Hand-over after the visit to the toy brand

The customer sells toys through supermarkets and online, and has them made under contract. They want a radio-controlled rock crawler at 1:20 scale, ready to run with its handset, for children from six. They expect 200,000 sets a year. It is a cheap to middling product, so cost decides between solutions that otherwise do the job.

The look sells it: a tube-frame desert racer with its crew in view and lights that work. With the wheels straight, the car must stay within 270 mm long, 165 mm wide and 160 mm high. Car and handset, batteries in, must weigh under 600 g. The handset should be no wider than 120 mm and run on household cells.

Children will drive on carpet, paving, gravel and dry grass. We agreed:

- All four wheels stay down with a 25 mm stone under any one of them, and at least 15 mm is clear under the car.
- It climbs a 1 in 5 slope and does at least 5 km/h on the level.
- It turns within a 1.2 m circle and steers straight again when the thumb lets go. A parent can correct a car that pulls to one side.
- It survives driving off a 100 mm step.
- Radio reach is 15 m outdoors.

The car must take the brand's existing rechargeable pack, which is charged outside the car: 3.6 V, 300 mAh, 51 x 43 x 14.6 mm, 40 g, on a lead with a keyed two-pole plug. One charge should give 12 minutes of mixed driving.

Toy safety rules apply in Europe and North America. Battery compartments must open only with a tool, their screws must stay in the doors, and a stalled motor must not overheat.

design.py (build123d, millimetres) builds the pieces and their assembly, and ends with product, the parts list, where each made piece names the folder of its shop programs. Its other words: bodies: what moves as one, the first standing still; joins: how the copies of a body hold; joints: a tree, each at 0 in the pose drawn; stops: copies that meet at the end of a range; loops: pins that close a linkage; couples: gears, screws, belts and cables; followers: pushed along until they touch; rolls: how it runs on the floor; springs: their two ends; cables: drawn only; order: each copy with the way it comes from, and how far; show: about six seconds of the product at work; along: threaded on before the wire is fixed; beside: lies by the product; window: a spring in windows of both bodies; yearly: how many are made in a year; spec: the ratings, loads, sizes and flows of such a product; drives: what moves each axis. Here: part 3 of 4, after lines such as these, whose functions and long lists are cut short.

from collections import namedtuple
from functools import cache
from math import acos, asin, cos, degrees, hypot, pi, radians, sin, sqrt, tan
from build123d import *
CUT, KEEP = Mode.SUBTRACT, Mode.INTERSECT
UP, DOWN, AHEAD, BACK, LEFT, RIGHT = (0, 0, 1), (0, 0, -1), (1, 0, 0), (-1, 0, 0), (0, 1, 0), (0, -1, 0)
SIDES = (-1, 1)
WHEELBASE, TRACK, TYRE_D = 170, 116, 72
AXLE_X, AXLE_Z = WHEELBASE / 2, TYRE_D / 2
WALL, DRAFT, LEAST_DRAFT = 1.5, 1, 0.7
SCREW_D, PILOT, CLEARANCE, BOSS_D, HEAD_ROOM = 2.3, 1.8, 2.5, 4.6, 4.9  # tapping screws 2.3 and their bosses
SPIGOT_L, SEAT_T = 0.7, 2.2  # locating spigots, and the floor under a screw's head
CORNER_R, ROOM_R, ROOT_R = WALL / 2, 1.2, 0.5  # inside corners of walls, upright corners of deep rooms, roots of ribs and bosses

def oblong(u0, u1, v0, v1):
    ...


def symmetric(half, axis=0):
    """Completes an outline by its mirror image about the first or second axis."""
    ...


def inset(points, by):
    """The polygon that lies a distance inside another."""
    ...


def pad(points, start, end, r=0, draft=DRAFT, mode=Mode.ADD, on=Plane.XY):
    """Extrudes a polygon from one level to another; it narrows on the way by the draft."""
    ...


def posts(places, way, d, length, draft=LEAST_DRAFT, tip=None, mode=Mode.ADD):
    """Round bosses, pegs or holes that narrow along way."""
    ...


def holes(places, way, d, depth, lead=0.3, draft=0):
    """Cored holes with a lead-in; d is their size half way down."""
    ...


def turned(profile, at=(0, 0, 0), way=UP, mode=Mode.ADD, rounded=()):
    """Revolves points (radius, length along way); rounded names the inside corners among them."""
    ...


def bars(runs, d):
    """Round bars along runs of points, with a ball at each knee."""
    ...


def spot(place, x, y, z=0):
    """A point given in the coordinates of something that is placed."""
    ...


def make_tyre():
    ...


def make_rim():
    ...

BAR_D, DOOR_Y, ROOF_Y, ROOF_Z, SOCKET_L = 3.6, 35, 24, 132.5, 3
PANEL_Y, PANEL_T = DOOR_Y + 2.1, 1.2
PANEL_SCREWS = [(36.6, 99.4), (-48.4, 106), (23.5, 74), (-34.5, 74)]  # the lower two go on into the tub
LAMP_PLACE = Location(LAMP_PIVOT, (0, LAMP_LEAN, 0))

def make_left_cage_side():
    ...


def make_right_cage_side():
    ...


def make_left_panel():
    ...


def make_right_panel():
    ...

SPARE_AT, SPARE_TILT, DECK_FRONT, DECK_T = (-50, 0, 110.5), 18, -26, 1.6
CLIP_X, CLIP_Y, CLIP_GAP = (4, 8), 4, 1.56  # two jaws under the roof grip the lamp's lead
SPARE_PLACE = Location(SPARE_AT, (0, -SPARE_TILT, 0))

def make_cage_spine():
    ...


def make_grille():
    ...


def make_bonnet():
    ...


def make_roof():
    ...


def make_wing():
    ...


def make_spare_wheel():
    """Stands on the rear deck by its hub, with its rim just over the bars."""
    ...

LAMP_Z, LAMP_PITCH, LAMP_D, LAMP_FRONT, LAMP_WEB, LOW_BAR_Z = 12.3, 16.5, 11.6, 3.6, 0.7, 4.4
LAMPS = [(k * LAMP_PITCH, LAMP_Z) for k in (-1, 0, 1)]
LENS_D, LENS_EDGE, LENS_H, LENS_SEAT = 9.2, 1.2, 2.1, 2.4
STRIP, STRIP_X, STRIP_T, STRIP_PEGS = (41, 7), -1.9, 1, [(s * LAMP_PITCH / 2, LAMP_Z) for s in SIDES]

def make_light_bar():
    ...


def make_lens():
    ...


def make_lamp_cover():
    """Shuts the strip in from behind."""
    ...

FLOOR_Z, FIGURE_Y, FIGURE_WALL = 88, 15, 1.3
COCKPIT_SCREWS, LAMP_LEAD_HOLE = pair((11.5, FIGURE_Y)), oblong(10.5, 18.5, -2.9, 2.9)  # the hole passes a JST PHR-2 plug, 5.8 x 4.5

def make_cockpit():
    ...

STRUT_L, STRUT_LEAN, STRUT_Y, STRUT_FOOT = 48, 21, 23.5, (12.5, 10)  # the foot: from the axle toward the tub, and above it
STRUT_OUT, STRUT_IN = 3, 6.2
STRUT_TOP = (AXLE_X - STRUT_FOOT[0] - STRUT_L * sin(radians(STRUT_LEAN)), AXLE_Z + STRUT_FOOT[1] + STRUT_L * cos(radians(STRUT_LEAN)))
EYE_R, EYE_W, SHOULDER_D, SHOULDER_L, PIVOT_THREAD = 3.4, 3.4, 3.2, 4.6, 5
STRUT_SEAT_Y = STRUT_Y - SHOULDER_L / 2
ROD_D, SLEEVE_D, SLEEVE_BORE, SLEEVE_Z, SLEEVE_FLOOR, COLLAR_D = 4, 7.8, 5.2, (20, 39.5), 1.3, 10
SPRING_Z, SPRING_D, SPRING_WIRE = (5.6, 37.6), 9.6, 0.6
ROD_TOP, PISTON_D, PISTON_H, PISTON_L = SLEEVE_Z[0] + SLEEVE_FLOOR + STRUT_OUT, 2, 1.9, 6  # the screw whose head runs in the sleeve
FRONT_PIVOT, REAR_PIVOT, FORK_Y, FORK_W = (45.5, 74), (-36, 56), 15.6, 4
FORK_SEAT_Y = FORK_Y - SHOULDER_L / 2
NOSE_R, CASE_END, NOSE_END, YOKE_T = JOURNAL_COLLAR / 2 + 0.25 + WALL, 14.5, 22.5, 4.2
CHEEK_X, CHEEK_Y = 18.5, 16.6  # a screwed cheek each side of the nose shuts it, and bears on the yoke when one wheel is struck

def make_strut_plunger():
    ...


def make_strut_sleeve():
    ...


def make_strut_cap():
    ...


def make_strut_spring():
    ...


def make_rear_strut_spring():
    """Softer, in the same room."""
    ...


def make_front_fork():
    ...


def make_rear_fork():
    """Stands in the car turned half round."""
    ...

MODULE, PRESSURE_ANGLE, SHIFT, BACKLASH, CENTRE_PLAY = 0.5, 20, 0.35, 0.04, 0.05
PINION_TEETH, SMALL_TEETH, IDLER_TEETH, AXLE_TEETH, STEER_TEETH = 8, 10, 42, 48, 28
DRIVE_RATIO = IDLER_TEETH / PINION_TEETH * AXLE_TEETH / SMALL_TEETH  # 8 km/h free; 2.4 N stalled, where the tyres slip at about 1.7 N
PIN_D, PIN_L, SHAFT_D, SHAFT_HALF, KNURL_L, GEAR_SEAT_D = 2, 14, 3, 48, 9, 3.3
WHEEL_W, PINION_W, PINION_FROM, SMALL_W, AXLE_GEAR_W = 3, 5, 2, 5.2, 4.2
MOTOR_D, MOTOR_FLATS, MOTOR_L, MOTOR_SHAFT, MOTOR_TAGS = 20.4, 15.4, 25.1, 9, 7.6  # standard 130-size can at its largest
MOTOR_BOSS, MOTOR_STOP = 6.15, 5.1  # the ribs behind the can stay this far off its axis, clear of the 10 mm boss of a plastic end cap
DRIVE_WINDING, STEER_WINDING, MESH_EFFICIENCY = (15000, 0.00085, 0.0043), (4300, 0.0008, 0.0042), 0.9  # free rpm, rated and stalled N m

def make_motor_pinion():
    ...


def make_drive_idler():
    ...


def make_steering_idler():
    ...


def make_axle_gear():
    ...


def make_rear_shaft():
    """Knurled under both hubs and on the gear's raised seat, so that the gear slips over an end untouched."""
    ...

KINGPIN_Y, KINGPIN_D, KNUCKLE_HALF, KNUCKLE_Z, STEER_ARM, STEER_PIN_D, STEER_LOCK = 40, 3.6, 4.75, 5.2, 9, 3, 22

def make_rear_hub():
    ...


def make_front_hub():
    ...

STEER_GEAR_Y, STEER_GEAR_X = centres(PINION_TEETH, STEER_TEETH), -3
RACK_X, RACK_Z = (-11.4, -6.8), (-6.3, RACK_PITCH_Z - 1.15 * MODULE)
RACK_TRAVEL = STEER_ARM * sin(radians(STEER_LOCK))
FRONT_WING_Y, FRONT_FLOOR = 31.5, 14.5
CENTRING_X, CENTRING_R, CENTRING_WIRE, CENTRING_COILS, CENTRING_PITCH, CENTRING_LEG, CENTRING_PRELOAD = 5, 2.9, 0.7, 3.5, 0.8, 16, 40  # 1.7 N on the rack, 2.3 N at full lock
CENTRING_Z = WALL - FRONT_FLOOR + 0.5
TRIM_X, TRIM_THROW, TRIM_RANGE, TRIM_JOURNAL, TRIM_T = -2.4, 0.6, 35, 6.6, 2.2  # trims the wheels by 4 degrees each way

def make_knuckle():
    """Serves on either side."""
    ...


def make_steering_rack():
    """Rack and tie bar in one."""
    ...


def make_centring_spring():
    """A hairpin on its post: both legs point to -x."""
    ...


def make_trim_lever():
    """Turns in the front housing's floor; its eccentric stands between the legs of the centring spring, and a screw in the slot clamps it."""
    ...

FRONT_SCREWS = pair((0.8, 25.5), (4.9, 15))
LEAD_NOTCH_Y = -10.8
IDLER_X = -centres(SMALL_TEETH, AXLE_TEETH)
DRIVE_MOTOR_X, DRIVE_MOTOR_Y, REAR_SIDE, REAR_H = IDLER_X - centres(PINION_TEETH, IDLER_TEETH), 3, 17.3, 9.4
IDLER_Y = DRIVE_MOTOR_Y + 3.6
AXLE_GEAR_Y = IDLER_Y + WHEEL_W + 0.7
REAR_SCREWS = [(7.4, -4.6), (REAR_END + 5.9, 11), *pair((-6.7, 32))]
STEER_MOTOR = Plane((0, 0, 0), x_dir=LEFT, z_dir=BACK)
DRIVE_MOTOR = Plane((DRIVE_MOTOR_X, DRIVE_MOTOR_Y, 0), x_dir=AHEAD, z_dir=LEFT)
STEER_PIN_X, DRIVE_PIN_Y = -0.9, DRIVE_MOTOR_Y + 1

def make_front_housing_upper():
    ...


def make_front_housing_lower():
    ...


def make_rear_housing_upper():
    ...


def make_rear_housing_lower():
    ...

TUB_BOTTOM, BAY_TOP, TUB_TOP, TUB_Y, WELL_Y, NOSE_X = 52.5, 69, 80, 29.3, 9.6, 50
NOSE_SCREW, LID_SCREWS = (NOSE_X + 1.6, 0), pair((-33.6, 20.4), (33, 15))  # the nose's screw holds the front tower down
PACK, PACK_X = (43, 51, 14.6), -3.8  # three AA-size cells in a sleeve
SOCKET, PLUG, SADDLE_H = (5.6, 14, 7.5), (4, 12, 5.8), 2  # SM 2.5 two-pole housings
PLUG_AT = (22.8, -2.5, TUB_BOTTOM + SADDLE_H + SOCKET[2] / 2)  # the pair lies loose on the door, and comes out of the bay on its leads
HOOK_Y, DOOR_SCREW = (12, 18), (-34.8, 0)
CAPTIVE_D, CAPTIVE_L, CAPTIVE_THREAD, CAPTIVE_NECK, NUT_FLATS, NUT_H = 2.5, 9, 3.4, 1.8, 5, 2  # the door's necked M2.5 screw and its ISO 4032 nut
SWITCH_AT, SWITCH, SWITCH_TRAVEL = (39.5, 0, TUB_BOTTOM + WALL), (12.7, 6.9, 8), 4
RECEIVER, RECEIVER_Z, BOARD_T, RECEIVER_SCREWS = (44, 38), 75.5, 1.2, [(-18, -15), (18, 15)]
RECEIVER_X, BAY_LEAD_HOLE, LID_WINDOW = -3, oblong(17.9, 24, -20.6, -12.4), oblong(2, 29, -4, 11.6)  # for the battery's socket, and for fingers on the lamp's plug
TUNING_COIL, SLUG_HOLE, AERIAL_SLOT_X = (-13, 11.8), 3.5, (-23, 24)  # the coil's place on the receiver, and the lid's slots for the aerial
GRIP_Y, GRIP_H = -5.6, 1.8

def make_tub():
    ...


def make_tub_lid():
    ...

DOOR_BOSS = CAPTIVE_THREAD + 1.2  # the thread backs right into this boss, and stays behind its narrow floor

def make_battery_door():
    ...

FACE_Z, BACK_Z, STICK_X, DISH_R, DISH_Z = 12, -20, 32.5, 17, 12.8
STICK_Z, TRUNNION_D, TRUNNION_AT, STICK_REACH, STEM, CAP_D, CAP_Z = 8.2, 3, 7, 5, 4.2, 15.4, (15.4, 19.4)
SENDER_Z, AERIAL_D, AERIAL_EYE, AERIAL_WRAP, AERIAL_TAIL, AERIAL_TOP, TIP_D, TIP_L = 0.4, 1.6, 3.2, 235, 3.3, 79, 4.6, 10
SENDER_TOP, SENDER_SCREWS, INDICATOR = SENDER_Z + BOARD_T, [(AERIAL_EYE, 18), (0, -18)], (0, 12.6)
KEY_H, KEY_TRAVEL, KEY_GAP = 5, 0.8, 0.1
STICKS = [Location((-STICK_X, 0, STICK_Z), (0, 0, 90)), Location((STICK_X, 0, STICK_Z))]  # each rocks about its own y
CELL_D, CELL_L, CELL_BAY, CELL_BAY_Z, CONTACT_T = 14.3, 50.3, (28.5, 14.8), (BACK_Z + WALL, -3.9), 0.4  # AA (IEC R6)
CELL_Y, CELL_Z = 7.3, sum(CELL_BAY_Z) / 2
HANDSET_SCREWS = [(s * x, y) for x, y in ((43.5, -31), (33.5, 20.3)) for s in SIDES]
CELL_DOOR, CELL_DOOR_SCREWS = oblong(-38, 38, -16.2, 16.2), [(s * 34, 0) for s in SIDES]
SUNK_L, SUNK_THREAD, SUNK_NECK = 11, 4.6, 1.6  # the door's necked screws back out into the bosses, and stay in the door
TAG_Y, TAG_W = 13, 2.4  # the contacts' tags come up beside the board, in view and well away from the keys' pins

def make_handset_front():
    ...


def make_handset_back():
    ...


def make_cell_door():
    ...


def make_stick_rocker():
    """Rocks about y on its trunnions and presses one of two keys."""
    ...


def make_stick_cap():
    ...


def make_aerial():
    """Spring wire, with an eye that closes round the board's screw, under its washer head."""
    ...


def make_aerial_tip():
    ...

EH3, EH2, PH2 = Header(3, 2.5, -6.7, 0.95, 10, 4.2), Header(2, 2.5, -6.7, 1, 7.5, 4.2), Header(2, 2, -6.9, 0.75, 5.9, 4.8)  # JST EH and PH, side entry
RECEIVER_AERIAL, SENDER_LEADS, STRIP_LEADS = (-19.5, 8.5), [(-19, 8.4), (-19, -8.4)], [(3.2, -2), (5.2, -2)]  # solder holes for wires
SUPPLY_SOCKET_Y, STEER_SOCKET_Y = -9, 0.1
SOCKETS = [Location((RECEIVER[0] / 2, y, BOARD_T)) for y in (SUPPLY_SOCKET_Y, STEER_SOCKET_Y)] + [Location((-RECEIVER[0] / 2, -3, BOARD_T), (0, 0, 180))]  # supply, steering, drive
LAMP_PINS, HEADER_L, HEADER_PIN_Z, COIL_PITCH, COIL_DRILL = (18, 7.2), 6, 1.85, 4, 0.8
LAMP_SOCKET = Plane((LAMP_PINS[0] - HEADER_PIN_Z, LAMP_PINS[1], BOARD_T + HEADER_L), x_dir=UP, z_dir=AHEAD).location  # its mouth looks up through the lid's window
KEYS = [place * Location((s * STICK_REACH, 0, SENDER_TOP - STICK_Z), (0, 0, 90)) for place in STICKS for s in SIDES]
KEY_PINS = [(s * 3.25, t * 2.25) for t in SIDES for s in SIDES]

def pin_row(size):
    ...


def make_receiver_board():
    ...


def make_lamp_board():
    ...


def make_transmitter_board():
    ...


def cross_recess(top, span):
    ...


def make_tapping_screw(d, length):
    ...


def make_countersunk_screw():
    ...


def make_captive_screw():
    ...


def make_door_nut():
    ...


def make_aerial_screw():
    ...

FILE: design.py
def make_piston_screw():
    r = PISTON_D / 2
    with BuildPart() as screw:
        turned([(0, -PISTON_L), (0.2, -PISTON_L), (r, 1.6 - PISTON_L), (r, 0), (2.45, 0), (2.45, 0.6), (1.8, 0.7), (1.4, PISTON_H), (0, PISTON_H)])
        cross_recess(PISTON_H, 2)
    return screw.part


def make_pivot_screw():
    with BuildPart() as screw:
        turned([(0, -PIVOT_THREAD), (0.7, -PIVOT_THREAD), (SCREW_D / 2, 0.6 - PIVOT_THREAD), (SCREW_D / 2, 0), (SHOULDER_D / 2, 0),
                (SHOULDER_D / 2, SHOULDER_L), (2.9, SHOULDER_L), (2.9, SHOULDER_L + 0.6), (2.1, SHOULDER_L + 0.7), (1.6, SHOULDER_L + 1.7), (0, SHOULDER_L + 1.7)])
        cross_recess(SHOULDER_L + 1.7, 2.5)
    return screw.part


def make_gear_pin():
    r = PIN_D / 2
    with BuildPart() as pin:
        turned([(0, 0), (r - 0.2, 0), (r, 0.2), (r, PIN_L - 0.2), (r - 0.2, PIN_L), (0, PIN_L)])
    return pin.part


def make_motor():
    with BuildPart() as motor:
        for smaller, start, length in ((0, 0, MOTOR_L - 5), (1, 5 - MOTOR_L, 5)):  # can and end cap
            with BuildSketch(Plane.XY.offset(start)):
                Circle((MOTOR_D - smaller) / 2)
                Rectangle(MOTOR_D + 1, MOTOR_FLATS - smaller, mode=KEEP)
            extrude(amount=-length)
        fillet(motor.faces().sort_by(Axis.Z)[-1].edges(), 0.9)
        posts([(0, 0, 0)], UP, MOTOR_BOSS, 1.6, draft=0)
        posts([(0, 0, -MOTOR_L)], DOWN, MOTOR_BOSS, 2.1, draft=0)
        holes([(0, 0, 1.6)], DOWN, PIN_D + 0.04, 4.2, lead=0)
        for s in SIDES:
            pad(oblong(s * MOTOR_TAGS - 0.2, s * MOTOR_TAGS + 0.2, -1, 1), -MOTOR_L, -MOTOR_L - 3, draft=0)
    return motor.part


def make_motor_capacitor():
    """A ceramic disc behind the end cap, in the motor's coordinates, with a leg to each tag."""
    z = -MOTOR_L - 2.65
    with BuildPart() as capacitor:
        posts([(0, 5.3, z - 1)], UP, 4, 2, draft=0)
        fillet(capacitor.edges().filter_by(GeomType.CIRCLE), 0.7)
        bars([[(s * 0.9, 4.8, z), (s * (MOTOR_TAGS - 0.58), 0.6, z)] for s in SIDES], 0.5)
    return capacitor.part


def make_motor_shaft():
    with BuildPart() as shaft:
        turned([(0, -2.5), (PIN_D / 2, -2.5), (PIN_D / 2, MOTOR_SHAFT - 0.2), (PIN_D / 2 - 0.2, MOTOR_SHAFT), (0, MOTOR_SHAFT)])
    return shaft.part


def make_battery_pack():
    (long, wide, high) = PACK
    with BuildPart() as pack:
        with BuildSketch(Plane.XZ):
            SlotOverall(long, high)
        extrude(amount=wide / 2, both=True)
        fillet(pack.faces().filter_by(Axis.Y).edges(), 1)
    return pack.part


def keyed(wide, high):
    """A plug's section, with the rib that stops it going in the wrong way round."""
    return symmetric([(wide / 2, -high / 2), (wide / 2, high / 2 - 0.6), (0.7, high / 2 - 0.6), (0.7, high / 2)], 1)


def make_battery_socket():
    with BuildPart() as socket:
        Box(*SOCKET)
        pad(inset(keyed(PLUG[0], PLUG[2]), 0.02), -SOCKET[1] / 2, 0, draft=0, on=Plane.XZ, mode=CUT)
    return socket.part


def make_battery_plug():
    with BuildPart() as plug:
        pad(keyed(PLUG[0], PLUG[2]), 0, -PLUG[1], draft=0, on=Plane.XZ)
    return plug.part


def header(wide, high, trim=0):
    """The housing of a board connector; its mouth is at x = 0."""
    pad(oblong(-HEADER_L, 0, -wide / 2, wide / 2), trim, high - trim, draft=0)
    pad(inset([(y, z + high / 2) for y, z in keyed(wide - 1.3, high - 1.2)], 0.02), 0, -4.6, draft=0, on=Plane.YZ, mode=CUT)


def make_lamp_socket():
    """Top-entry header."""
    with BuildPart() as socket:
        header(PH2.wide, PH2.high, 0.15)
        posts([(-HEADER_L, y, HEADER_PIN_Z) for y in pin_row(PH2)], BACK, 0.5, 3.4, draft=0)
    return socket.part


def make_board_socket(size):
    """Side-entry header."""
    *_, pin_x, _, wide, high = size
    with BuildPart() as socket:
        header(wide, high)
        for y in pin_row(size):
            pad([(-5.9, 2.6), (pin_x - 0.25, 2.6), (pin_x - 0.25, -3), (pin_x + 0.25, -3), (pin_x + 0.25, 2.1), (-5.9, 2.1)],
                y - 0.25, y + 0.25, draft=0, on=Plane.XZ)
    return socket.part


def make_lead_plug(size):
    *_, wide, high = size
    with BuildPart() as plug:
        pad([(y, z + high / 2) for y, z in keyed(wide - 1.3, high - 1.2)], -4.6, 2, draft=0, on=Plane.YZ)
        pad(oblong(0.05 - wide / 2, wide / 2 - 0.05, 0.15, high - 0.15), 1.2, 2, draft=0, on=Plane.YZ)  # flange
    return plug.part


def make_power_switch():
    """The lever's face lies at z = 0, the pins point up."""
    long, wide, high = SWITCH
    with BuildPart() as switch:
        pad(oblong(-long / 2, long / 2, -wide / 2, wide / 2), 0, high, draft=0)
        pad(oblong(-2 - SWITCH_TRAVEL / 2, 2 + SWITCH_TRAVEL / 2, -1.6, 1.6), 0, 1.1, draft=0, mode=CUT)
        for x in (-4.7, 0, 4.7):
            pad(oblong(x - 0.3, x + 0.3, -0.6, 0.6), high, high + 3.2, draft=0)
    return switch.part


def make_switch_lever():
    with BuildPart() as lever:
        pad(oblong(-2, 2, -1.5, 1.5), 1, -4, draft=0)
    return lever.part


def make_key_switch():
    with BuildPart() as key:
        pad(oblong(-3, 3, -3, 3), 0, 3.5, draft=0)
        holes([(0, 0, 3.5)], DOWN, 3.7, 0.8 + KEY_TRAVEL, lead=0)
        for x, y in KEY_PINS:
            pad(oblong(x - 0.15, x + 0.15, y - 0.35, y + 0.35), -3.5, 1.3, draft=0)
            pad(oblong(0.85 * x, x, y - 0.35, y + 0.35), 1, 1.3, draft=0)
    return key.part


def make_key_button():
    with BuildPart() as button:
        turned([(0, 2.7), (1.75, 2.7), (1.75, KEY_H - 0.15), (1.6, KEY_H), (0, KEY_H)])
    return button.part


def make_indicator():
    """3 mm LED on long leads; z = 0 is the board's top."""
    flange = FACE_Z - 0.6 - SENDER_TOP - 1.6
    with BuildPart() as led:
        posts([(0, 0, flange + 1)], UP, 3, 4.2, draft=0)
        fillet(led.edges().group_by(Axis.Z)[-1], 1.4)
        posts([(0, 0, flange)], UP, 3.8, 1, draft=0)
        posts([(s * 1.27, 0, flange) for s in SIDES], DOWN, 0.5, flange + 2.5, draft=0)
    return led.part


def make_cell():
    r = CELL_D / 2
    with BuildPart() as cell:
        turned([(0, 0), (r - 0.4, 0), (r, 0.5), (r, 48.6), (r - 0.4, 49.1), (2.55, 49.1), (2.55, CELL_L), (0, CELL_L)])
    return cell.part


CONTACT_PIP = 0.8
CONTACT_COIL = 2 * (CELL_BAY[0] - CONTACT_T) - CELL_L - CONTACT_PIP


def make_contact(coils, pips):
    """A plate against the bay's end, at x = 0, with a tag through the roof outside each cell; coils and pips are their places along y."""
    tags = [y / CELL_Y * TAG_Y for y in coils + pips]
    edges = [y + s * 5.5 for y in coils + pips for s in SIDES] + [y + s * TAG_W / 2 for y in tags for s in SIDES]
    with BuildPart() as contact:
        pad(oblong(min(edges), max(edges), -5.5, CELL_BAY_Z[1] - CELL_Z - ROOT_R), 0, CONTACT_T, draft=0, on=Plane.YZ)
        for y in tags:
            pad(oblong(y - TAG_W / 2, y + TAG_W / 2, 0, CELL_BAY_Z[1] - CELL_Z + 3.2), 0, CONTACT_T, draft=0, on=Plane.YZ)
        for y in coils:
            turned([(3.4, CONTACT_T), (4, CONTACT_T), (2.4, CONTACT_T + CONTACT_COIL + 0.04), (1.8, CONTACT_T + CONTACT_COIL + 0.04)], (0, y, 0), AHEAD)
        for y in pips:
            posts([(CONTACT_T, y, 0)], AHEAD, 4.4, CONTACT_PIP, tip=3.2)
    return contact.part


# ---- Where things stand
FRONT, REAR = Location((AXLE_X, 0, AXLE_Z)), Location((-AXLE_X, 0, AXLE_Z))
CORNERS = [(end, side) for end in (1, -1) for side in SIDES]  # front right, front left, rear right, rear left
CORNER_NAMES = [f"{end} {side}" for end in ("front", "rear") for side in ("right", "left")]
HANDSET_AT = Location((145, -150, -BACK_Z), (0, 0, 30))


def facing(at, way):
    return Plane(at, z_dir=way).location

def on_axle(end, side, y):
    return Location((end * AXLE_X, side * y, AXLE_Z), (-90 * side, 0, 0))


STRUTS = [Location((end * (AXLE_X - STRUT_FOOT[0]), side * STRUT_Y, AXLE_Z + STRUT_FOOT[1]), (0, -end * STRUT_LEAN, 0)) for end, side in CORNERS]
STEER_GEAR = Plane((STEER_GEAR_X, STEER_GEAR_Y, 0), x_dir=LEFT, z_dir=BACK).location
RECEIVER_AT = Location((RECEIVER_X, 0, RECEIVER_Z))
STRIP_AT = LAMP_PLACE * Plane((STRIP_X - STRIP_T, 0, LAMP_Z), x_dir=LEFT, z_dir=AHEAD).location
CELL_END = CELL_BAY[0] - CONTACT_T - CONTACT_COIL


def along_y(x, y):
    return REAR * Plane((x, y, 0), x_dir=AHEAD, z_dir=LEFT).location


if __name__ == "__main__":
    tyre, rim, knuckle, pinion, motor, motor_shaft = make_tyre(), make_rim(), make_knuckle(), make_motor_pinion(), make_motor(), make_motor_shaft()
    front_hub, rear_hub, gear_pin, pivot_screw, lens = make_front_hub(), make_rear_hub(), make_gear_pin(), make_pivot_screw(), make_lens()
    plunger, sleeve, strut_cap, strut_spring, rear_spring = make_strut_plunger(), make_strut_sleeve(), make_strut_cap(), make_strut_spring(), make_rear_strut_spring()
    short_screw, screw, long_screw, piston_screw = *[make_tapping_screw(SCREW_D, length) for length in (6, 8, 12)], make_piston_screw()
    plug, capacitor = make_lead_plug(PH2), make_motor_capacitor()
    key, button = make_key_switch(), make_key_button()
    rocker, cap, cell, sunk_screw = make_stick_rocker(), make_stick_cap(), make_cell(), make_countersunk_screw()
    motors = [FRONT * STEER_MOTOR.location, REAR * DRIVE_MOTOR.location]
    assembly = Compound(children=[
        Location() * make_tub(),  # Tub-1
        Location() * make_tub_lid(),  # Tub lid-1
        Location() * make_battery_door(),  # Battery door-1
        Location((PACK_X, 0, TUB_BOTTOM + PACK[2] / 2)) * make_battery_pack(),  # Battery pack-1
        Location(PLUG_AT) * make_battery_socket(),  # Battery socket-1
        Location(PLUG_AT) * make_battery_plug(),  # Battery plug-1
        Location(SWITCH_AT) * make_power_switch(),  # Power switch-1
        Location(SWITCH_AT) * Pos(SWITCH_TRAVEL / 2, 0, 0) * make_switch_lever(),  # Switch lever-1
        RECEIVER_AT * make_receiver_board(),  # Receiver board-1
        RECEIVER_AT * SOCKETS[0] * make_board_socket(EH3),  # Supply socket-1
        RECEIVER_AT * SOCKETS[0] * make_lead_plug(EH3),  # Supply plug-1
        RECEIVER_AT * SOCKETS[2] * make_board_socket(EH2),  # Drive socket-1
        RECEIVER_AT * SOCKETS[2] * make_lead_plug(EH2),  # Drive plug-1
        RECEIVER_AT * SOCKETS[1] * make_board_socket(PH2),  # Board socket-1
        RECEIVER_AT * LAMP_SOCKET * make_lamp_socket(),  # Lamp socket-1
        *[RECEIVER_AT * place * plug for place in (SOCKETS[1], LAMP_SOCKET)],  # Lead plug
        Location() * make_cockpit(),  # Cockpit-1
        Location() * make_right_cage_side(),  # Right cage side-1
        Location() * make_left_cage_side(),  # Left cage side-1
        Location() * make_cage_spine(),  # Cage spine-1
        Location() * make_grille(),  # Grille-1
        Location() * make_right_panel(),  # Right panel-1
        Location() * make_left_panel(),  # Left panel-1
        Location() * make_bonnet(),  # Bonnet-1
        Location() * make_roof(),  # Roof-1
        Location() * make_wing(),  # Wing-1
        SPARE_PLACE * make_spare_wheel(),  # Spare wheel-1
        LAMP_PLACE * make_light_bar(),  # Light bar-1
        LAMP_PLACE * make_lamp_cover(),  # Lamp cover-1
        STRIP_AT * make_lamp_board(),  # Lamp board-1
        *[LAMP_PLACE * Location((LENS_SEAT, y, z), (0, 90, 0)) * lens for y, z in LAMPS],  # Lens
        FRONT * make_front_fork(),  # Front fork-1
        REAR * Rot(0, 0, 180) * make_rear_fork(),  # Rear fork-1
        *[place * plunger for place in STRUTS],  # Strut plunger
        *[place * sleeve for place in STRUTS],  # Strut sleeve
        *[place * strut_cap for place in STRUTS],  # Strut cap
        *[place * Pos(0, 0, SPRING_Z[0]) * strut_spring for place in STRUTS[:2]],  # Strut spring
        *[place * Pos(0, 0, SPRING_Z[0]) * rear_spring for place in STRUTS[2:]],  # Rear strut spring
        *[place * Pos(0, 0, ROD_TOP) * piston_screw for place in STRUTS],  # Piston screw
        *[facing((x, s * FORK_SEAT_Y, z), (0, s, 0)) * pivot_screw for x, z in (FRONT_PIVOT, REAR_PIVOT) for s in SIDES],  # Pivot screw
        *[facing((end * STRUT_TOP[0], s * STRUT_SEAT_Y, STRUT_TOP[1]), (0, s, 0)) * pivot_screw for end, s in CORNERS],  # Pivot screw
        *[facing((end * (AXLE_X - STRUT_FOOT[0]), s * STRUT_SEAT_Y, AXLE_Z + STRUT_FOOT[1]), (0, s, 0)) * pivot_screw for end, s in CORNERS],  # Pivot screw
        FRONT * make_front_housing_upper(),  # Front housing upper-1
        FRONT * make_front_housing_lower(),  # Front housing lower-1
        REAR * make_rear_housing_upper(),  # Rear housing upper-1
        REAR * make_rear_housing_lower(),  # Rear housing lower-1
        motors[0] * motor,  # Steering motor-1
        motors[0] * motor_shaft,  # Steering motor shaft-1
        motors[1] * motor,  # Drive motor-1
        motors[1] * motor_shaft,  # Drive motor shaft-1
        *[place * capacitor for place in motors],  # Motor capacitor
        *[place * Pos(0, 0, PINION_FROM) * pinion for place in motors],  # Motor pinion
        FRONT * facing((STEER_PIN_X, STEER_GEAR_Y, 0), BACK) * gear_pin,  # Gear pin-1
        along_y(IDLER_X, DRIVE_PIN_Y) * gear_pin,  # Gear pin-2
        FRONT * STEER_GEAR * make_steering_idler(),  # Steering idler-1
        FRONT * make_steering_rack(),  # Steering rack-1
        FRONT * Pos(CENTRING_X, 0, CENTRING_Z) * make_centring_spring(),  # Centring spring-1
        FRONT * Pos(TRIM_X, 0, -FRONT_FLOOR) * make_trim_lever(),  # Trim lever-1
        *[FRONT * Pos(0, s * KINGPIN_Y, 0) * knuckle for s in SIDES],  # Knuckle
        *[on_axle(1, s, 0) * front_hub for s in SIDES],  # Front hub
        along_y(IDLER_X, IDLER_Y) * make_drive_idler(),  # Drive idler-1
        along_y(0, AXLE_GEAR_Y) * make_axle_gear(),  # Axle gear-1
        along_y(0, 0) * make_rear_shaft(),  # Rear shaft-1
        *[on_axle(-1, s, 0) * rear_hub for s in SIDES],  # Rear hub
        *[on_axle(end, s, TRACK / 2) * rim for end, s in CORNERS],  # Rim
        *[on_axle(end, s, TRACK / 2) * tyre for end, s in CORNERS],  # Tyre
        *[on_axle(end, s, TRACK / 2) * screw for end, s in CORNERS],  # Screw
        *[FRONT * facing((x, y, -SEAT_T), DOWN) * screw for x, y in FRONT_SCREWS],  # Screw
        *[REAR * facing((x, y, -SEAT_T), DOWN) * screw for x, y in REAR_SCREWS],  # Screw
        *[Location((x, y, TUB_TOP + SEAT_T)) * screw for x, y in (*LID_SCREWS, NOSE_SCREW)],  # Screw
        *[HANDSET_AT * facing((x, y, -SEAT_T), DOWN) * screw for x, y in HANDSET_SCREWS],  # Screw
        *[Location((x, y, FLOOR_Z + WALL)) * screw for x, y in COCKPIT_SCREWS],  # Screw
        facing((*DOOR_SCREW, TUB_BOTTOM - DOOR_BOSS), DOWN) * make_captive_screw(),  # Captive screw-1
        Location((*DOOR_SCREW, TUB_BOTTOM + WALL), (0, 0, 30)) * make_door_nut(),  # Door nut-1
        FRONT * facing((CENTRING_X, 0, -FRONT_FLOOR - TRIM_T), DOWN) * screw,  # Screw-24
        SPARE_PLACE * facing((0, 0, -DECK_T * cos(radians(SPARE_TILT))), DOWN) * screw,  # Screw-25
        *[facing((end * (AXLE_X - CHEEK_X), s * CHEEK_Y, AXLE_Z - SEAT_T), DOWN) * screw for end, s in CORNERS],  # Screw
        HANDSET_AT * Pos(*SENDER_SCREWS[0], SENDER_TOP + AERIAL_D) * make_aerial_screw(),  # Aerial screw-1
        *[facing((x, s * (PANEL_Y + PANEL_T), z), (0, s, 0)) * short_screw for s in SIDES for x, z in PANEL_SCREWS[:2]],  # Short screw
        *[RECEIVER_AT * Pos(x, y, BOARD_T) * short_screw for x, y in RECEIVER_SCREWS],  # Short screw
        HANDSET_AT * Pos(*SENDER_SCREWS[1], SENDER_TOP) * short_screw,  # Short screw-7
        *[facing((x, s * (PANEL_Y + PANEL_T), z), (0, s, 0)) * long_screw for s in SIDES for x, z in PANEL_SCREWS[2:]],  # Long screw
        HANDSET_AT * make_handset_back(),  # Handset back-1
        HANDSET_AT * make_handset_front(),  # Handset front-1
        HANDSET_AT * make_cell_door(),  # Cell door-1
        *[HANDSET_AT * facing((x, y, BACK_Z), DOWN) * sunk_screw for x, y in CELL_DOOR_SCREWS],  # Countersunk screw
        HANDSET_AT * Pos(0, 0, SENDER_Z) * make_transmitter_board(),  # Transmitter board-1
        *[HANDSET_AT * place * key for place in KEYS],  # Key switch
        *[HANDSET_AT * place * button for place in KEYS],  # Key button
        *[HANDSET_AT * place * rocker for place in STICKS],  # Stick rocker
        *[HANDSET_AT * place * cap for place in STICKS],  # Stick cap
        HANDSET_AT * Pos(*INDICATOR, SENDER_TOP) * make_indicator(),  # Indicator-1
        HANDSET_AT * Pos(0, 0, SENDER_TOP + AERIAL_D / 2) * make_aerial(),  # Aerial-1
        HANDSET_AT * facing((0, AERIAL_TOP - 7, SENDER_TOP + AERIAL_D / 2), LEFT) * make_aerial_tip(),  # Aerial tip-1
        *[HANDSET_AT * facing((s * CELL_END, s * CELL_Y, CELL_Z), (-s, 0, 0)) * cell for s in SIDES],  # Cell
        HANDSET_AT * Pos(-CELL_BAY[0], 0, CELL_Z) * make_contact([-CELL_Y], []),  # Minus contact-1
        HANDSET_AT * Pos(-CELL_BAY[0], 0, CELL_Z) * make_contact([], [CELL_Y]),  # Plus contact-1
        HANDSET_AT * Location((CELL_BAY[0], 0, CELL_Z), (0, 0, 180)) * make_contact([-CELL_Y], [CELL_Y]),  # Bridge contact-1
    ])


# ---- The product
def copies(piece, first, last=None):
    return [f"{piece}-{k}" for k in range(first, (last or first) + 1)]


def made(name, material, finish, **more):
    return {name: {"folder": name.lower().replace(" ", "_"), "material": material, "finish": finish, **more}}


def bought(name, what, material, finish, grams, **more):
    return {name: {"bought": what, "material": material, "finish": finish, "grams": grams, **more}}


def opening(pivot, fixed, moving, change, offset=0):
    """Degrees that a strut's foot turns about a pivot, toward its top, while the strut shortens by change."""
    a, b = (hypot(p[0] - pivot[0], p[1] - pivot[1]) for p in (fixed, moving))
    angle = lambda length: degrees(acos((a * a + b * b + offset * offset - length * length) / (2 * a * b)))
    return round(angle(STRUT_L) - angle(STRUT_L - change), 2)


FOOT = (AXLE_X - STRUT_FOOT[0], AXLE_Z + STRUT_FOOT[1])
SWING = {end: [opening((abs(x), z), STRUT_TOP, FOOT, change) for change in (-STRUT_OUT, STRUT_IN)] for end, (x, z) in (("front", FRONT_PIVOT), ("rear", REAR_PIVOT))}
ROLL = -opening((0, AXLE_Z), (STRUT_Y, STRUT_TOP[1]), (STRUT_Y, FOOT[1]), -STRUT_OUT, FOOT[0] - STRUT_TOP[0])
EYE_RANGE = {end: {"tilt": [-10, 10], "lean": [-10, 10], "turn": turn} for end, turn in (("front", [-17, 9]), ("rear", [-3, 5.5]))}
STICK_TILT = round(degrees(asin((KEY_GAP + KEY_TRAVEL) / (STICK_REACH + 0.6))), 2)
RACK_PER_DEGREE = radians(MODULE * SMALL_TEETH / 2)
RACK_GAIN = STEER_TEETH / PINION_TEETH / (MODULE * SMALL_TEETH / 2000) * MESH_EFFICIENCY**2  # N on the rack for each N m of the motor
DRIVE_GAIN = DRIVE_RATIO * MESH_EFFICIENCY**2
BLUE, GREY, DARK_GREY, SILVER = "#5cc8e0 plastic", "#9a9b99 plastic", "#6c716c plastic", "#c4c4c8 plastic"
BLACK, PANEL_BLACK, ORANGE, WHITE = "#1b1b1d plastic", "#2e2d31 plastic", "#ee4a12 plastic", "#eeeae0 plastic"
ACETAL = "acetal (POM)"
FAST_MOTOR, SLOW_MOTOR = [f"small brushed DC motor 130, 3.6 V, {rpm} rpm, knurled shaft" for rpm, _, _ in (DRIVE_WINDING, STEER_WINDING)]
DRIVE_UNIT, STEER_UNIT = [[f"{name} motor-1", f"{name} motor shaft-1"] for name in ("Drive", "Steering")]
RECEIVER_SOCKETS = ["Supply socket-1", "Drive socket-1", "Board socket-1", "Lamp socket-1"]
RECEIVER_PLUGS = ["Supply plug-1", "Drive plug-1", *copies("Lead plug", 1, 2)]
STRUT_SPRINGS = [*copies("Strut spring", 1, 2), *copies("Rear strut spring", 1, 2)]
POWER_SWITCH, KEY_SWITCH = "slide switch SPDT, 12.7 x 6.9, 4 mm travel, lever 4, 3 A", "tactile switch 6 x 6 x 5, through-hole, soft touch, 0.8 mm travel, 1.6 N"


def direction(place, x, y, z):
    return [b - a for a, b in zip(spot(place, 0, 0), spot(place, x, y, z))]


def joint(name, kind, on, moves, at, axis, span=None, **more):
    return {"name": name, "type": kind, "on": on, "moves": moves, "at": list(at), "axis": list(axis), **({"range": span} if span else {}), **more}


def geared(winding, gain, per_degree):
    """What a motor gives at its joint; per_degree is the joint's travel for one degree of the rotor."""
    rpm, rated, stalled = winding
    return {"rated": round(rated * gain, 3), "peak": round(stalled * gain, 3), "speed": round(6 * rpm * per_degree)}


def lead(colour, d, *stretches):
    """A wire through stretches (body, place, points); it leaves each point toward the next."""
    stops = [(body, spot(place, *point)) for body, place, points in stretches for point in points]
    ways = [(Vector(stops[min(k + 1, len(stops) - 1)][1]) - Vector(stops[max(k - 1, 0)][1])).normalized() for k in range(len(stops))]
    return {"d": d, "finish": f"{colour} plastic", "through": [[body, list(point), [round(v, 3) for v in way]] for (body, point), way in zip(stops, ways)]}


def put(names, way=None, travel=30, **more):
    return {"put": [names] if isinstance(names, str) else names, **({"from": list(way), "travel": travel} if way else {}), **more}


def group(name, *steps):
    return {"group": name, "steps": list(steps)}


# Ways of the leads; s is -1 for the red one of a pair and 1 for the black one
CAR, POLES, GRIP_Z = Location(), ((-1, "red"), (1, "black")), TUB_TOP - GRIP_H / 2
SLACK = [(26.7, -8), (26.8, 0), (26.8, 8), (23.3, 11.8), (19.8, 8), (20.3, 0), (20.2, -11)]  # the socket's leads lie folded over it, and let it come 45 out of the bay
SOCKET_TO_RECEIVER = [(22.8, -9.5, 59.5), (23.6, -13, 60.8), (25.8, -12.8, 65), *[(x, y, 67) for x, y in SLACK], (20.2, -14.8, 68), (20.6, -16.2, 71), (23, -15, 75.5),
                      (26, -11.6, 78.6), (25, -7.2, 78.8), (21, SUPPLY_SOCKET_Y + EH3.pitch, 78.8)]
SOCKET_TO_SWITCH = [(22.8, -9.5, 57), (23.4, -14, 58.6), (25.8, -14, 63), *[(x, y, 65.6) for x, y in SLACK], (21, -16.4, 66.6), (22.6, -17.6, 70.5), (26, -11.5, 74),
                    (32, -5, 73.6), (37.6, -1.4, 70.6), (39.5, 0, 65.2)]
SWITCH_TO_RECEIVER = [(44.2, 0, 65.2), (43.4, -1, 72), (36, -5, 77), (27, -10.4, 76.8), (21, SUPPLY_SOCKET_Y - EH3.pitch, 78.6)]
AERIAL_WAY = [spot(RECEIVER_AT, *RECEIVER_AERIAL, BOARD_T), (-22.8, 9.6, 81), (AERIAL_SLOT_X[0], 13.5, 84), (AERIAL_SLOT_X[0], 19.5, 84), (-18, 25, 85), (0, 25.6, 85), (17, 25, 85),
              *[(AERIAL_SLOT_X[1] + ahead, y, 84) for ahead, y in ((-0.3, 20), (0, 16.6), (0.4, 13), (5.6, 7), (6.6, 0), (5.6, -7), (0.4, -13), (0, -16.6), (-0.3, -20))],
              (17, -25, 85), (0, -25.6, 85), (-22, -25.6, 85), (-35, -26, 85)]


def drive_way(s):
    """Out by the tub's rear notch, in a loose bow, in by the housing's notch, and round the motor to its tags."""
    apart, y = s * 0.6, LEAD_NOTCH_Y + s * 0.6
    in_tub = [(-27, s * 1.25 - 3, 78.8), *[(x, GRIP_Y + apart, z) for x, z in ((-34, 79), (-39.5, GRIP_Z), (-47, 78.6), (-60, 74), (-66, 63))]]
    in_axle = [(20.5, y, 14), (18.6, y, 4.6), (13.8, y, 1.5), (2, y, 3.6), (-7.5, apart - 11, 3.6 + apart), (-13.6, -16, 3.6 + apart), (-14.8, -21.5, 3 + s * 0.8)]
    to_tag = [(MOTOR_TAGS + 0.2, -24, 0.8)] if s < 0 else [(6.6, -25.4, 4), (-1.4, -25.4, 3.6), (-MOTOR_TAGS + 0.2, -24, 0.8)]
    return ("chassis", CAR, in_tub), ("rear axle", REAR, in_axle + [(DRIVE_MOTOR_X + u, v, w) for u, v, w in to_tag])


def steering_way(s):
    """Out by the notch in the tub's nose, in a loose bow, in by the housing's notch, and along the motor to its tags."""
    apart, y = s * 0.6, LEAD_NOTCH_Y + s * 0.6
    in_tub = [(21, STEER_SOCKET_Y + s * PH2.pitch / 2, 79), (29, apart - 3, 79), *[(x, GRIP_Y + apart, z) for x, z in ((39, 79), (NOSE_X, GRIP_Z), (57, 78.4), (66, 73), (68, 63))]]
    beside_motor = [(u, v + s * 0.4, w + s * 0.7) for u, v, w in ((-5, -10.2, 4.6), (3, -9.9, 5.4), (21, -9.9, 5.4))]
    to_tag = [(25.5, -9.4, 3.9), (26.6, -MOTOR_TAGS - 0.4, 0.8)] if s < 0 else [(26, -7.2, 6), (27.7, -2, 5.6), (27.7, 4, 4), (26.6, MOTOR_TAGS - 0.4, 0.8)]
    return ("chassis", CAR, in_tub), ("front axle", FRONT, [(-19.6, y, 16), (-18.6, y, 4.6), (-13.8, y, 1.5), *beside_motor, *to_tag])


def lamp_way(s):
    """In a loop of slack under the lid, through the cockpit's floor, up between the figures, and forward through the roof's clip."""
    slack = [(13.4, 7.2, 87.2), (9, 7.6, 86), (2, 8, 83), (-7, 6, 82.6), (-14, 1, 82.6), (-14, -7, 82.6), (-6, -10, 82.6), (3, -6, 82.6), (10, -1, 83)]
    middle = [*slack, (14, 0, FLOOR_Z), (13, 0, 95), (-1, 0, 112), (-2.5, 1, 125), (-1, 3.4, 131.4), *[(x, CLIP_Y, ROOF_Z + 1) for x in (2.5, *CLIP_X, 9.5)], (15, 4, 130.6), (20, 4, 129),
              (28, 4, 128.8)]
    solder_hole = (STRIP_X - STRIP_T, STRIP_LEADS[s > 0][0], LAMP_Z + STRIP_LEADS[0][1])
    return ("chassis", CAR, [spot(RECEIVER_AT * LAMP_SOCKET, 2, -s, HEADER_PIN_Z), *[(x, y + s * 0.4, z) for x, y, z in middle]]), ("chassis", LAMP_PLACE, [solder_hole])


def pack_way(s):
    """Along the pack's side, and round to its plug."""
    x, y, z = PLUG_AT
    beside = [(u, v, z + 2 + s * 0.7) for u, v in ((-20, PACK[1] / 2), (-14, 26.4), (0, 26.4), (14, 26.4), (19.6, 24.4), (22.4, 19.6))]
    return [("chassis", CAR, [*beside, (x, y + PLUG[1] + 3.5, z + 0.3 + s * 1.2), (x, y + PLUG[1], z + s * 1.2)])]


def cell_way(s):
    return [("chassis", HANDSET_AT, [(CONTACT_T - CELL_BAY[0], -s * TAG_Y, -1.2), (-24.5, -s * 12.4, -1.4), (-21, -s * 10, -1.4), (*SENDER_LEADS[s > 0], SENDER_Z)])]


BEAM, SPARE_UP = direction(LAMP_PLACE, 1, 0, 0), direction(SPARE_PLACE, 0, 0, 1)
STRUT_UP = [direction(place, 0, 0, 1) for place in STRUTS]
opposite = lambda way: [-v for v in way]

product = {
    "name": "Radio-controlled rock crawler, 1:20, with handset",
    "yearly": 200000,
    "pieces": {
        **made("Tub", "ABS", GREY), **made("Tub lid", "ABS", GREY), **made("Battery door", "ABS", GREY), **made("Cockpit", "ABS", DARK_GREY),
        **made("Right cage side", "ABS", BLUE), **made("Left cage side", "ABS", BLUE), **made("Cage spine", "ABS", BLUE), **made("Grille", "ABS", BLUE),
        **made("Right panel", "ABS", PANEL_BLACK), **made("Left panel", "ABS", PANEL_BLACK), **made("Bonnet", "ABS", PANEL_BLACK),
        **made("Roof", "ABS", PANEL_BLACK),
        **made("Wing", "ABS", GREY), **made("Spare wheel", "ABS", DARK_GREY), **made("Light bar", "ABS", SILVER),
        **made("Lamp cover", "ABS", SILVER), **made("Lens", "PS", "clear"),
        **made("Front fork", "PA6", BLACK), **made("Rear fork", "PA6", BLACK),
        **made("Strut plunger", ACETAL, BLACK), **made("Strut sleeve", "ABS", BLACK), **made("Strut cap", "ABS", BLACK),
        **made("Strut spring", "spring steel", "zinc steel"), **made("Rear strut spring", "spring steel", "zinc steel"),
        **made("Front housing upper", "ABS", BLACK), **made("Front housing lower", "ABS", BLACK), **made("Rear housing upper", "ABS", BLACK),
        **made("Rear housing lower", "ABS", BLACK),
        **made("Motor pinion", "PA6", WHITE), **made("Steering idler", ACETAL, WHITE), **made("Drive idler", ACETAL, WHITE), **made("Axle gear", "PA6", WHITE),
        **made("Steering rack", "PA6", BLACK),
        **made("Centring spring", "spring steel", "zinc steel", flexible=True), **made("Trim lever", ACETAL, BLACK), **made("Knuckle", "PA6", BLACK),
        **made("Front hub", ACETAL, BLACK), **made("Rear hub", ACETAL, BLACK), **made("Rear shaft", "steel C45", "zinc steel"),
        **made("Rim", "ABS", ORANGE), **made("Tyre", "TPE", "#a2a3a2 rubber"),
        **made("Handset front", "ABS", GREY), **made("Handset back", "ABS", GREY), **made("Cell door", "ABS", GREY),
        **made("Stick rocker", "ABS", "#8c1620 plastic"), **made("Stick cap", "ABS", "#ff6a10 plastic"),
        **made("Aerial", "spring steel", "nickel"), **made("Aerial tip", "ABS", "#e81c1c plastic"),
        **made("Receiver board", "FR4", "green"), **made("Lamp board", "FR4", "white"), **made("Transmitter board", "FR4", "green"),
        **bought("Drive motor", FAST_MOTOR, "steel", "zinc steel", 16.6), **bought("Drive motor shaft", FAST_MOTOR, "steel", "steel", 0.27),
        **bought("Steering motor", SLOW_MOTOR, "steel", "zinc steel", 16.6), **bought("Steering motor shaft", SLOW_MOTOR, "steel", "steel", 0.27),
        **bought("Motor capacitor", "ceramic disc capacitor 100 nF 50 V", "ceramic", "#c8802c plastic", 0.1),
        **bought("Battery pack", "battery pack NiCd 3 x AA, 3.6 V, 300 mAh, with resettable fuse and lead", "steel", "#2f9a4a plastic", 40),
        **bought("Battery socket", "socket SM 2.5, 2 poles, 3 A", "PA6", BLACK, 0.5), **bought("Battery plug", "plug SM 2.5, 2 poles, 3 A", "PA6", BLACK, 0.3),
        **bought("Supply socket", "board connector JST EH, side entry, 3 poles, 3 A", "PA6", WHITE, 0.28), **bought("Supply plug", "plug JST EH, 3 poles, 3 A", "PA6", WHITE, 0.16),
        **bought("Drive socket", "board connector JST EH, side entry, 2 poles, 3 A", "PA6", WHITE, 0.2), **bought("Drive plug", "plug JST EH, 2 poles, 3 A", "PA6", WHITE, 0.12),
        **bought("Board socket", "board connector JST PH, side entry, 2 poles, 2 A", "PA6", WHITE, 0.15), **bought("Lead plug", "plug JST PH, 2 poles, 2 A", "PA6", WHITE, 0.1),
        **bought("Lamp socket", "board connector JST PH, top entry, 2 poles, 2 A", "PA6", WHITE, 0.15),
        **bought("Power switch", POWER_SWITCH, "steel", "zinc steel", 1.5), **bought("Switch lever", POWER_SWITCH, "POM", BLACK, 0.1),
        **bought("Key switch", KEY_SWITCH, "PA6", BLACK, 0.25), **bought("Key button", KEY_SWITCH, "POM", GREY, 0.03),
        **bought("Indicator", "red LED, 3 mm, 2 V 5 mA, long leads", "epoxy", "#c01018 plastic", 0.1),
        **bought("Minus contact", "AA battery contact with coil spring and solder tag", "steel", "nickel", 0.7, flexible=True),
        **bought("Plus contact", "AA battery contact with pip and solder tag", "steel", "nickel", 0.5),
        **bought("Bridge contact", "AA double battery contact with coil spring and pip", "steel", "nickel", 1.3, flexible=True),
        **bought("Pivot screw", "shoulder tapping screw 2.3 x 5, shoulder 3.2 x 4.6, washer head", "steel", "nickel", 0.6,
                 threads=[{"male": True, "d": SCREW_D, "pitch": -1, "from": [0, 0, 0], "to": [0, 0, -PIVOT_THREAD]}]),
        "Cell": {"bought": "CELL AA"}, "Gear pin": {"bought": "ISO2338 2x14"},
        **bought("Piston screw", "washer-head tapping screw 2 x 6, head 4.9", "steel", "zinc steel", 0.25,
            threads=[{"male": True, "d": PISTON_D, "pitch": -0.8, "from": [0, 0, 0], "to": [0, 0, -PISTON_L]}]),
        "Short screw": {"bought": "TAPPING 2.3x6", "finish": "nickel"}, "Screw": {"bought": "TAPPING 2.3x8", "finish": "nickel"},
        "Long screw": {"bought": "TAPPING 2.3x12", "finish": "nickel"},
        **bought("Countersunk screw", "captive countersunk tapping screw 2.3 x 11, neck 1.6", "steel", "nickel", 0.25,
            threads=[{"male": True, "d": SCREW_D, "pitch": -1, "from": [0, 0, SUNK_THREAD - SUNK_L], "to": [0, 0, -SUNK_L]}]),
        **bought("Captive screw", "captive pan head screw M2.5 x 9, neck 1.8", "steel", "nickel", 0.5,
            threads=[{"male": True, "d": CAPTIVE_D, "pitch": 0.45, "from": [0, 0, CAPTIVE_THREAD - CAPTIVE_L], "to": [0, 0, -CAPTIVE_L]}]),
        "Door nut": {"bought": "ISO4032 M2.5"},
        **bought("Aerial screw", "washer-head tapping screw 2.3 x 8, head 8", "steel", "nickel", 0.6,
            threads=[{"male": True, "d": SCREW_D, "pitch": -1, "from": [0, 0, 0], "to": [0, 0, -8]}]),
    },
    "bodies": {
        "chassis": ["Tub-1"],
        "front fork": ["Front fork-1"],
        "rear fork": ["Rear fork-1"],
        "front axle": ["Front housing upper-1", "Front housing lower-1", "Steering motor-1", "Gear pin-1", "Centring spring-1", "Screw-24", *copies("Screw", 5, 8),
            *copies("Screw", 26, 27), *copies("Pivot screw", 9, 10), "Motor capacitor-1"],
        "rear axle": ["Rear housing upper-1", "Rear housing lower-1", "Drive motor-1", "Gear pin-2", *copies("Screw", 9, 12), *copies("Screw", 28, 29),
            *copies("Pivot screw", 11, 12), "Motor capacitor-2"],
        "rear wheels": ["Rear shaft-1", "Axle gear-1", *copies("Rear hub", 1, 2), *copies("Rim", 3, 4), *copies("Tyre", 3, 4), *copies("Screw", 3, 4)],
        "drive idler": ["Drive idler-1"],
        "drive rotor": ["Drive motor shaft-1", "Motor pinion-2"],
        "rack": ["Steering rack-1"],
        "steering idler": ["Steering idler-1"],
        "steering rotor": ["Steering motor shaft-1", "Motor pinion-1"],
        "trim lever": ["Trim lever-1"],
        "switch lever": ["Switch lever-1"],
        **{f"{side} knuckle": [f"Knuckle-{k}"] for k, side in enumerate(("right", "left"), 1)},
        **{f"{side} wheel": [f"{piece}-{k}" for piece in ("Front hub", "Rim", "Tyre", "Screw")] for k, side in enumerate(("right", "left"), 1)},
        **{f"{corner} sleeve": [f"{piece}-{k}" for piece in ("Strut sleeve", "Strut cap")] for k, corner in enumerate(CORNER_NAMES, 1)},
        **{f"{corner} plunger": [f"Strut plunger-{k}", f"Piston screw-{k}", STRUT_SPRINGS[k - 1]] for k, corner in enumerate(CORNER_NAMES, 1)},
        **{f"{name} stick": [f"Stick rocker-{k}", f"Stick cap-{k}"] for k, name in enumerate(("drive", "steering"), 1)},
        **{f"key {k}": [f"Key button-{k}"] for k in range(1, 5)},
    },
    "joins": [
        *[[side, other, "glue"] for side in ("Right cage side-1", "Left cage side-1") for other in ("Cage spine-1", "Grille-1", "Light bar-1")],
        *[[cover, "Cage spine-1", "glue"] for cover in ("Bonnet-1", "Roof-1", "Wing-1")],
        *[[other, "Light bar-1", "glue"] for other in ("Lamp cover-1", *copies("Lens", 1, 3))],
        *[[f"Strut cap-{k}", f"Strut sleeve-{k}", "glue"] for k in range(1, 5)],
        *[[f"Tyre-{k}", f"Rim-{k}", "snap"] for k in range(1, 5)],  # the beads are stretched over the rim and grip it
        *[[f"Motor pinion-{k}", unit[1], "press"] for k, unit in enumerate((STEER_UNIT, DRIVE_UNIT), 1)],
        *[[other, "Rear shaft-1", "press"] for other in ("Axle gear-1", *copies("Rear hub", 1, 2))],
        ["Power switch-1", "Tub-1", "glue"],
        ["Door nut-1", "Tub-1", "press"],
        *[[f"Motor capacitor-{k}", unit[0], "solder"] for k, unit in enumerate((STEER_UNIT, DRIVE_UNIT), 1)],
        ["Battery socket-1", "Battery door-1", "rests"],
        ["Battery plug-1", "Battery socket-1", "press"],  # it is plugged in and latched by hand
        *[[socket, "Receiver board-1", "solder"] for socket in RECEIVER_SOCKETS],
        *[[plug, socket, "press"] for plug, socket in zip(RECEIVER_PLUGS, RECEIVER_SOCKETS)],  # they are plugged in by hand and held by a detent
        *[[other, "Transmitter board-1", "solder"] for other in ("Indicator-1", *copies("Key switch", 1, 4))],
        *[[f"Stick cap-{k}", f"Stick rocker-{k}", "glue"] for k in (1, 2)],
        *[[f"{pole} contact-1", "Handset back-1", "press"] for pole in ("Minus", "Plus", "Bridge")],  # their tags are then bent over
        ["Aerial tip-1", "Aerial-1", "glue"],
    ],

    "joints": [
        joint("front swing", "hinge", "chassis", "front fork", (FRONT_PIVOT[0], 0, FRONT_PIVOT[1]), RIGHT, SWING["front"], lifted=True),
        joint("rear swing", "hinge", "chassis", "rear fork", (REAR_PIVOT[0], 0, REAR_PIVOT[1]), LEFT, SWING["rear"], lifted=True),
        joint("front roll", "hinge", "front fork", "front axle", spot(FRONT, -CASE_END, 0), AHEAD, [-ROLL, ROLL], lifted=True),
        joint("rear roll", "hinge", "rear fork", "rear axle", spot(REAR, CASE_END, 0), AHEAD, [-ROLL, ROLL], lifted=True),
        joint("drive", "hinge", "rear axle", "rear wheels", spot(REAR, 0, 0), LEFT),
        joint("drive idler", "hinge", "rear axle", "drive idler", spot(REAR, IDLER_X, IDLER_Y), LEFT),
        joint("drive rotor", "hinge", "rear axle", "drive rotor", spot(REAR, DRIVE_MOTOR_X, DRIVE_MOTOR_Y), LEFT),
        joint("steering", "slide", "front axle", "rack", spot(FRONT, -STEER_ARM, 0, RACK_Z[1]), RIGHT, [-RACK_TRAVEL, RACK_TRAVEL]),
        joint("steering idler", "hinge", "front axle", "steering idler", spot(FRONT, STEER_GEAR_X, STEER_GEAR_Y), BACK),
        joint("steering rotor", "hinge", "front axle", "steering rotor", spot(FRONT, 0, 0), BACK),
        joint("trim", "hinge", "front axle", "trim lever", spot(FRONT, TRIM_X, 0, -FRONT_FLOOR), UP, [-TRIM_RANGE, TRIM_RANGE],
            holds_by=["Trim lever-1", "Front housing lower-1"]),
        *[joint(f"{side} kingpin", "hinge", "front axle", f"{side} knuckle", spot(FRONT, 0, s * KINGPIN_Y), UP, [-STEER_LOCK, STEER_LOCK])
            for s, side in zip(SIDES, ("right", "left"))],
        *[joint(f"{side} wheel", "hinge", f"{side} knuckle", f"{side} wheel", spot(FRONT, 0, s * KINGPIN_Y), LEFT) for s, side in zip(SIDES, ("right", "left"))],
        *[joint(f"{corner} eye", "ball", "chassis", f"{corner} sleeve", spot(place, 0, 0, STRUT_L), LEFT, EYE_RANGE[corner.split()[0]])
            for corner, place in zip(CORNER_NAMES, STRUTS)],
        *[joint(f"{corner} strut", "slide", f"{corner} sleeve", f"{corner} plunger", spot(place, 0, 0, SLEEVE_Z[0]), up, [-STRUT_OUT, STRUT_IN])
            for corner, place, up in zip(CORNER_NAMES, STRUTS, STRUT_UP)],
        joint("power", "slide", "chassis", "switch lever", SWITCH_AT, BACK, [0, SWITCH_TRAVEL]),
        # A thumb holds a stick over; the springs in its two keys centre it again
        *[joint(f"{name} stick", "hinge", "chassis", f"{name} stick", spot(HANDSET_AT * place, 0, 0), direction(HANDSET_AT * place, 0, 1, 0),
            [-STICK_TILT, STICK_TILT], holds_by="hand") for name, place in zip(("drive", "steering"), STICKS)],
        *[joint(f"key {k}", "slide", "chassis", f"key {k}", spot(HANDSET_AT * place, 0, 0, KEY_H), DOWN, [0, KEY_TRAVEL]) for k, place in enumerate(KEYS, 1)],
    ],
    "stops": [
        *[{"joint": f"{corner} strut", "at": at, "between": [f"Piston screw-{k}", f"{piece}-{k}"]} for k, corner in enumerate(CORNER_NAMES, 1)
            for at, piece in ((-STRUT_OUT, "Strut sleeve"), (STRUT_IN, "Strut cap"))],
        *[{"joint": f"{end} swing", "at": at, "between": [f"Piston screw-{k}", f"{piece}-{k}"]} for end, k in (("front", 1), ("rear", 3))
            for at, piece in zip(SWING[end], ("Strut sleeve", "Strut cap"))],
        *[{"joint": "steering", "at": s * RACK_TRAVEL, "between": ["Steering rack-1", "Front housing lower-1"]} for s in SIDES],
        *[{"joint": "trim", "at": s * TRIM_RANGE, "between": ["Trim lever-1", "Screw-24"]} for s in SIDES],
    ],
    "loops": [
        *[{"type": "ball", "between": [f"{corner} plunger", f"{corner.split()[0]} axle"], "at": spot(place, 0, 0), "axis": LEFT}
            for corner, place in zip(CORNER_NAMES, STRUTS)],
        *[{"type": "slot", "between": ["rack", f"{side} knuckle"], "at": spot(FRONT, -STEER_ARM, s * KINGPIN_Y, sum(RACK_Z) / 2), "axis": UP, "along": AHEAD}
            for s, side in zip(SIDES, ("right", "left"))],
    ],
    "couples": [
        {"follows": "drive idler", "drive": "drive", "ratio": -AXLE_TEETH / SMALL_TEETH, "between": ["Drive idler-1", "Axle gear-1"]},
        {"follows": "drive rotor", "drive": "drive idler", "ratio": -IDLER_TEETH / PINION_TEETH, "between": ["Motor pinion-2", "Drive idler-1"]},
        {"follows": "steering idler", "drive": "steering", "ratio": 1 / RACK_PER_DEGREE, "between": ["Steering idler-1", "Steering rack-1"]},
        {"follows": "steering rotor", "drive": "steering idler", "ratio": -STEER_TEETH / PINION_TEETH, "between": ["Motor pinion-1", "Steering idler-1"]},
    ],
    "followers": [{"joint": f"key {k}", "between": [f"Key button-{k}", f"Stick rocker-{(k + 1) // 2}"], "toward": -1} for k in range(1, 5)],
    "springs": [
        *[{"copy": STRUT_SPRINGS[k - 1], "from": [f"{corner} plunger", spot(place, 0, 0, SPRING_Z[0])], "to": [f"{corner} sleeve", spot(place, 0, 0, SPRING_Z[1])]}
            for k, (corner, place) in enumerate(zip(CORNER_NAMES, STRUTS), 1)],
        {"copy": "Centring spring-1", "from": ["trim lever", spot(FRONT, TRIM_X - TRIM_THROW, -CENTRING_R, CENTRING_Z)],
            "to": ["rack", spot(FRONT, -STEER_ARM, CENTRING_R, CENTRING_Z + CENTRING_COILS * CENTRING_PITCH)], "window": True},
    ],
    "drives": [
        {"joint": "drive", "by": DRIVE_UNIT, **geared(DRIVE_WINDING, DRIVE_GAIN, 1 / DRIVE_RATIO)},
        {"joint": "steering", "by": STEER_UNIT, **geared(STEER_WINDING, RACK_GAIN, PINION_TEETH / STEER_TEETH * RACK_PER_DEGREE)},  # it stalls at full lock
    ],
    "rolls": {"along": [1, 0, 0], "wheels": [["right wheel", "Tyre-1"], ["left wheel", "Tyre-2"], ["drive", "Tyre-3"], ["drive", "Tyre-4"]], "driven_by": "drive"},
    "beside": ["Handset back-1"],
    # Car: 3.6 V from the pack, by 24 AWG leads through the SM plug and the power switch: 2.4 A at most, as pack, leads, fuse and bridge add 0.35 ohm.
    #   It enters the receiver by a three-pole plug that fits no other socket, and parts into two rails, each behind a resettable fuse.
    #   Drive rail, behind a fuse that holds 1.35 A and trips by 2.7 A: the drive motor alone (1.43 ohm), 0.6 A on the level, 1.3 A on the slope and 2 A stalled.
    #   A cut-out on the receiver opens the drive's bridge after 1 s above 1.6 A, until the stick is let go, and leaves steering and radio alive.
    #   Second rail, 0.7 A at most, behind a fuse that holds 1 A and trips by 1.8 A: steering motor, 0.64 A held at lock; radio, 3 mA; lamp strip, 46 mA, by a pair of 30 AWG leads.
    #   Each motor hangs on a bridge of 4 A transistors by a pair of 26 AWG leads, and has 100 nF across its tags.
    #   The receiver's aerial is 170 of wire round the inside of the lid, with a free end; the coil is tuned through the lid.
    #   There are no sensors, brakes or stop button: the bridges open when the sticks are let go or the signal is lost.
    # Handset: 3 V from two AA cells, 30 mA while a key is pressed, by two leads from the contacts to the transmitter, which sleeps otherwise.
    # The motors' leads are knotted behind the notches of tub and housing; the lamp's slack is drawn out to lift the cage
    "cables": [
        *[lead(colour, 1, *way(s)) for way in (drive_way, steering_way) for s, colour in POLES],
        *[lead(colour, 0.8, *lamp_way(s)) for s, colour in POLES],
        *[lead(colour, 1.2, *pack_way(s)) for s, colour in POLES],
        lead("black", 1.2, ("chassis", CAR, SOCKET_TO_RECEIVER)),
        lead("red", 1.2, ("chassis", CAR, SOCKET_TO_SWITCH)),
        lead("red", 1.2, ("chassis", CAR, SWITCH_TO_RECEIVER)),
        lead("white", 0.8, ("chassis", CAR, AERIAL_WAY)),
        *[lead(colour, 0.8, *cell_way(s)) for s, colour in POLES],
    ],
    "order": [
        put("Tub-1"),
        put(["Power switch-1", "Switch lever-1"], UP),
        put("Door nut-1", UP, 40),
        put("Battery socket-1", DOWN),
        group("receiver", put("Receiver board-1"), put(RECEIVER_SOCKETS, UP, 10)),
        put("@receiver", UP),
        put(copies("Short screw", 5, 6), UP),
        group("steering gear", put("Gear pin-1"), put("Steering idler-1", BACK, 15)),
        group("steering train", put(STEER_UNIT), put("Motor pinion-1", BACK, 10), put("Motor capacitor-1", AHEAD, 10), put("@steering gear", BACK, 20)),
        *[group(f"knuckle {k}", put(f"Knuckle-{k}"), put(f"Front hub-{k}", way)) for k, way in ((1, LEFT), (2, RIGHT))],
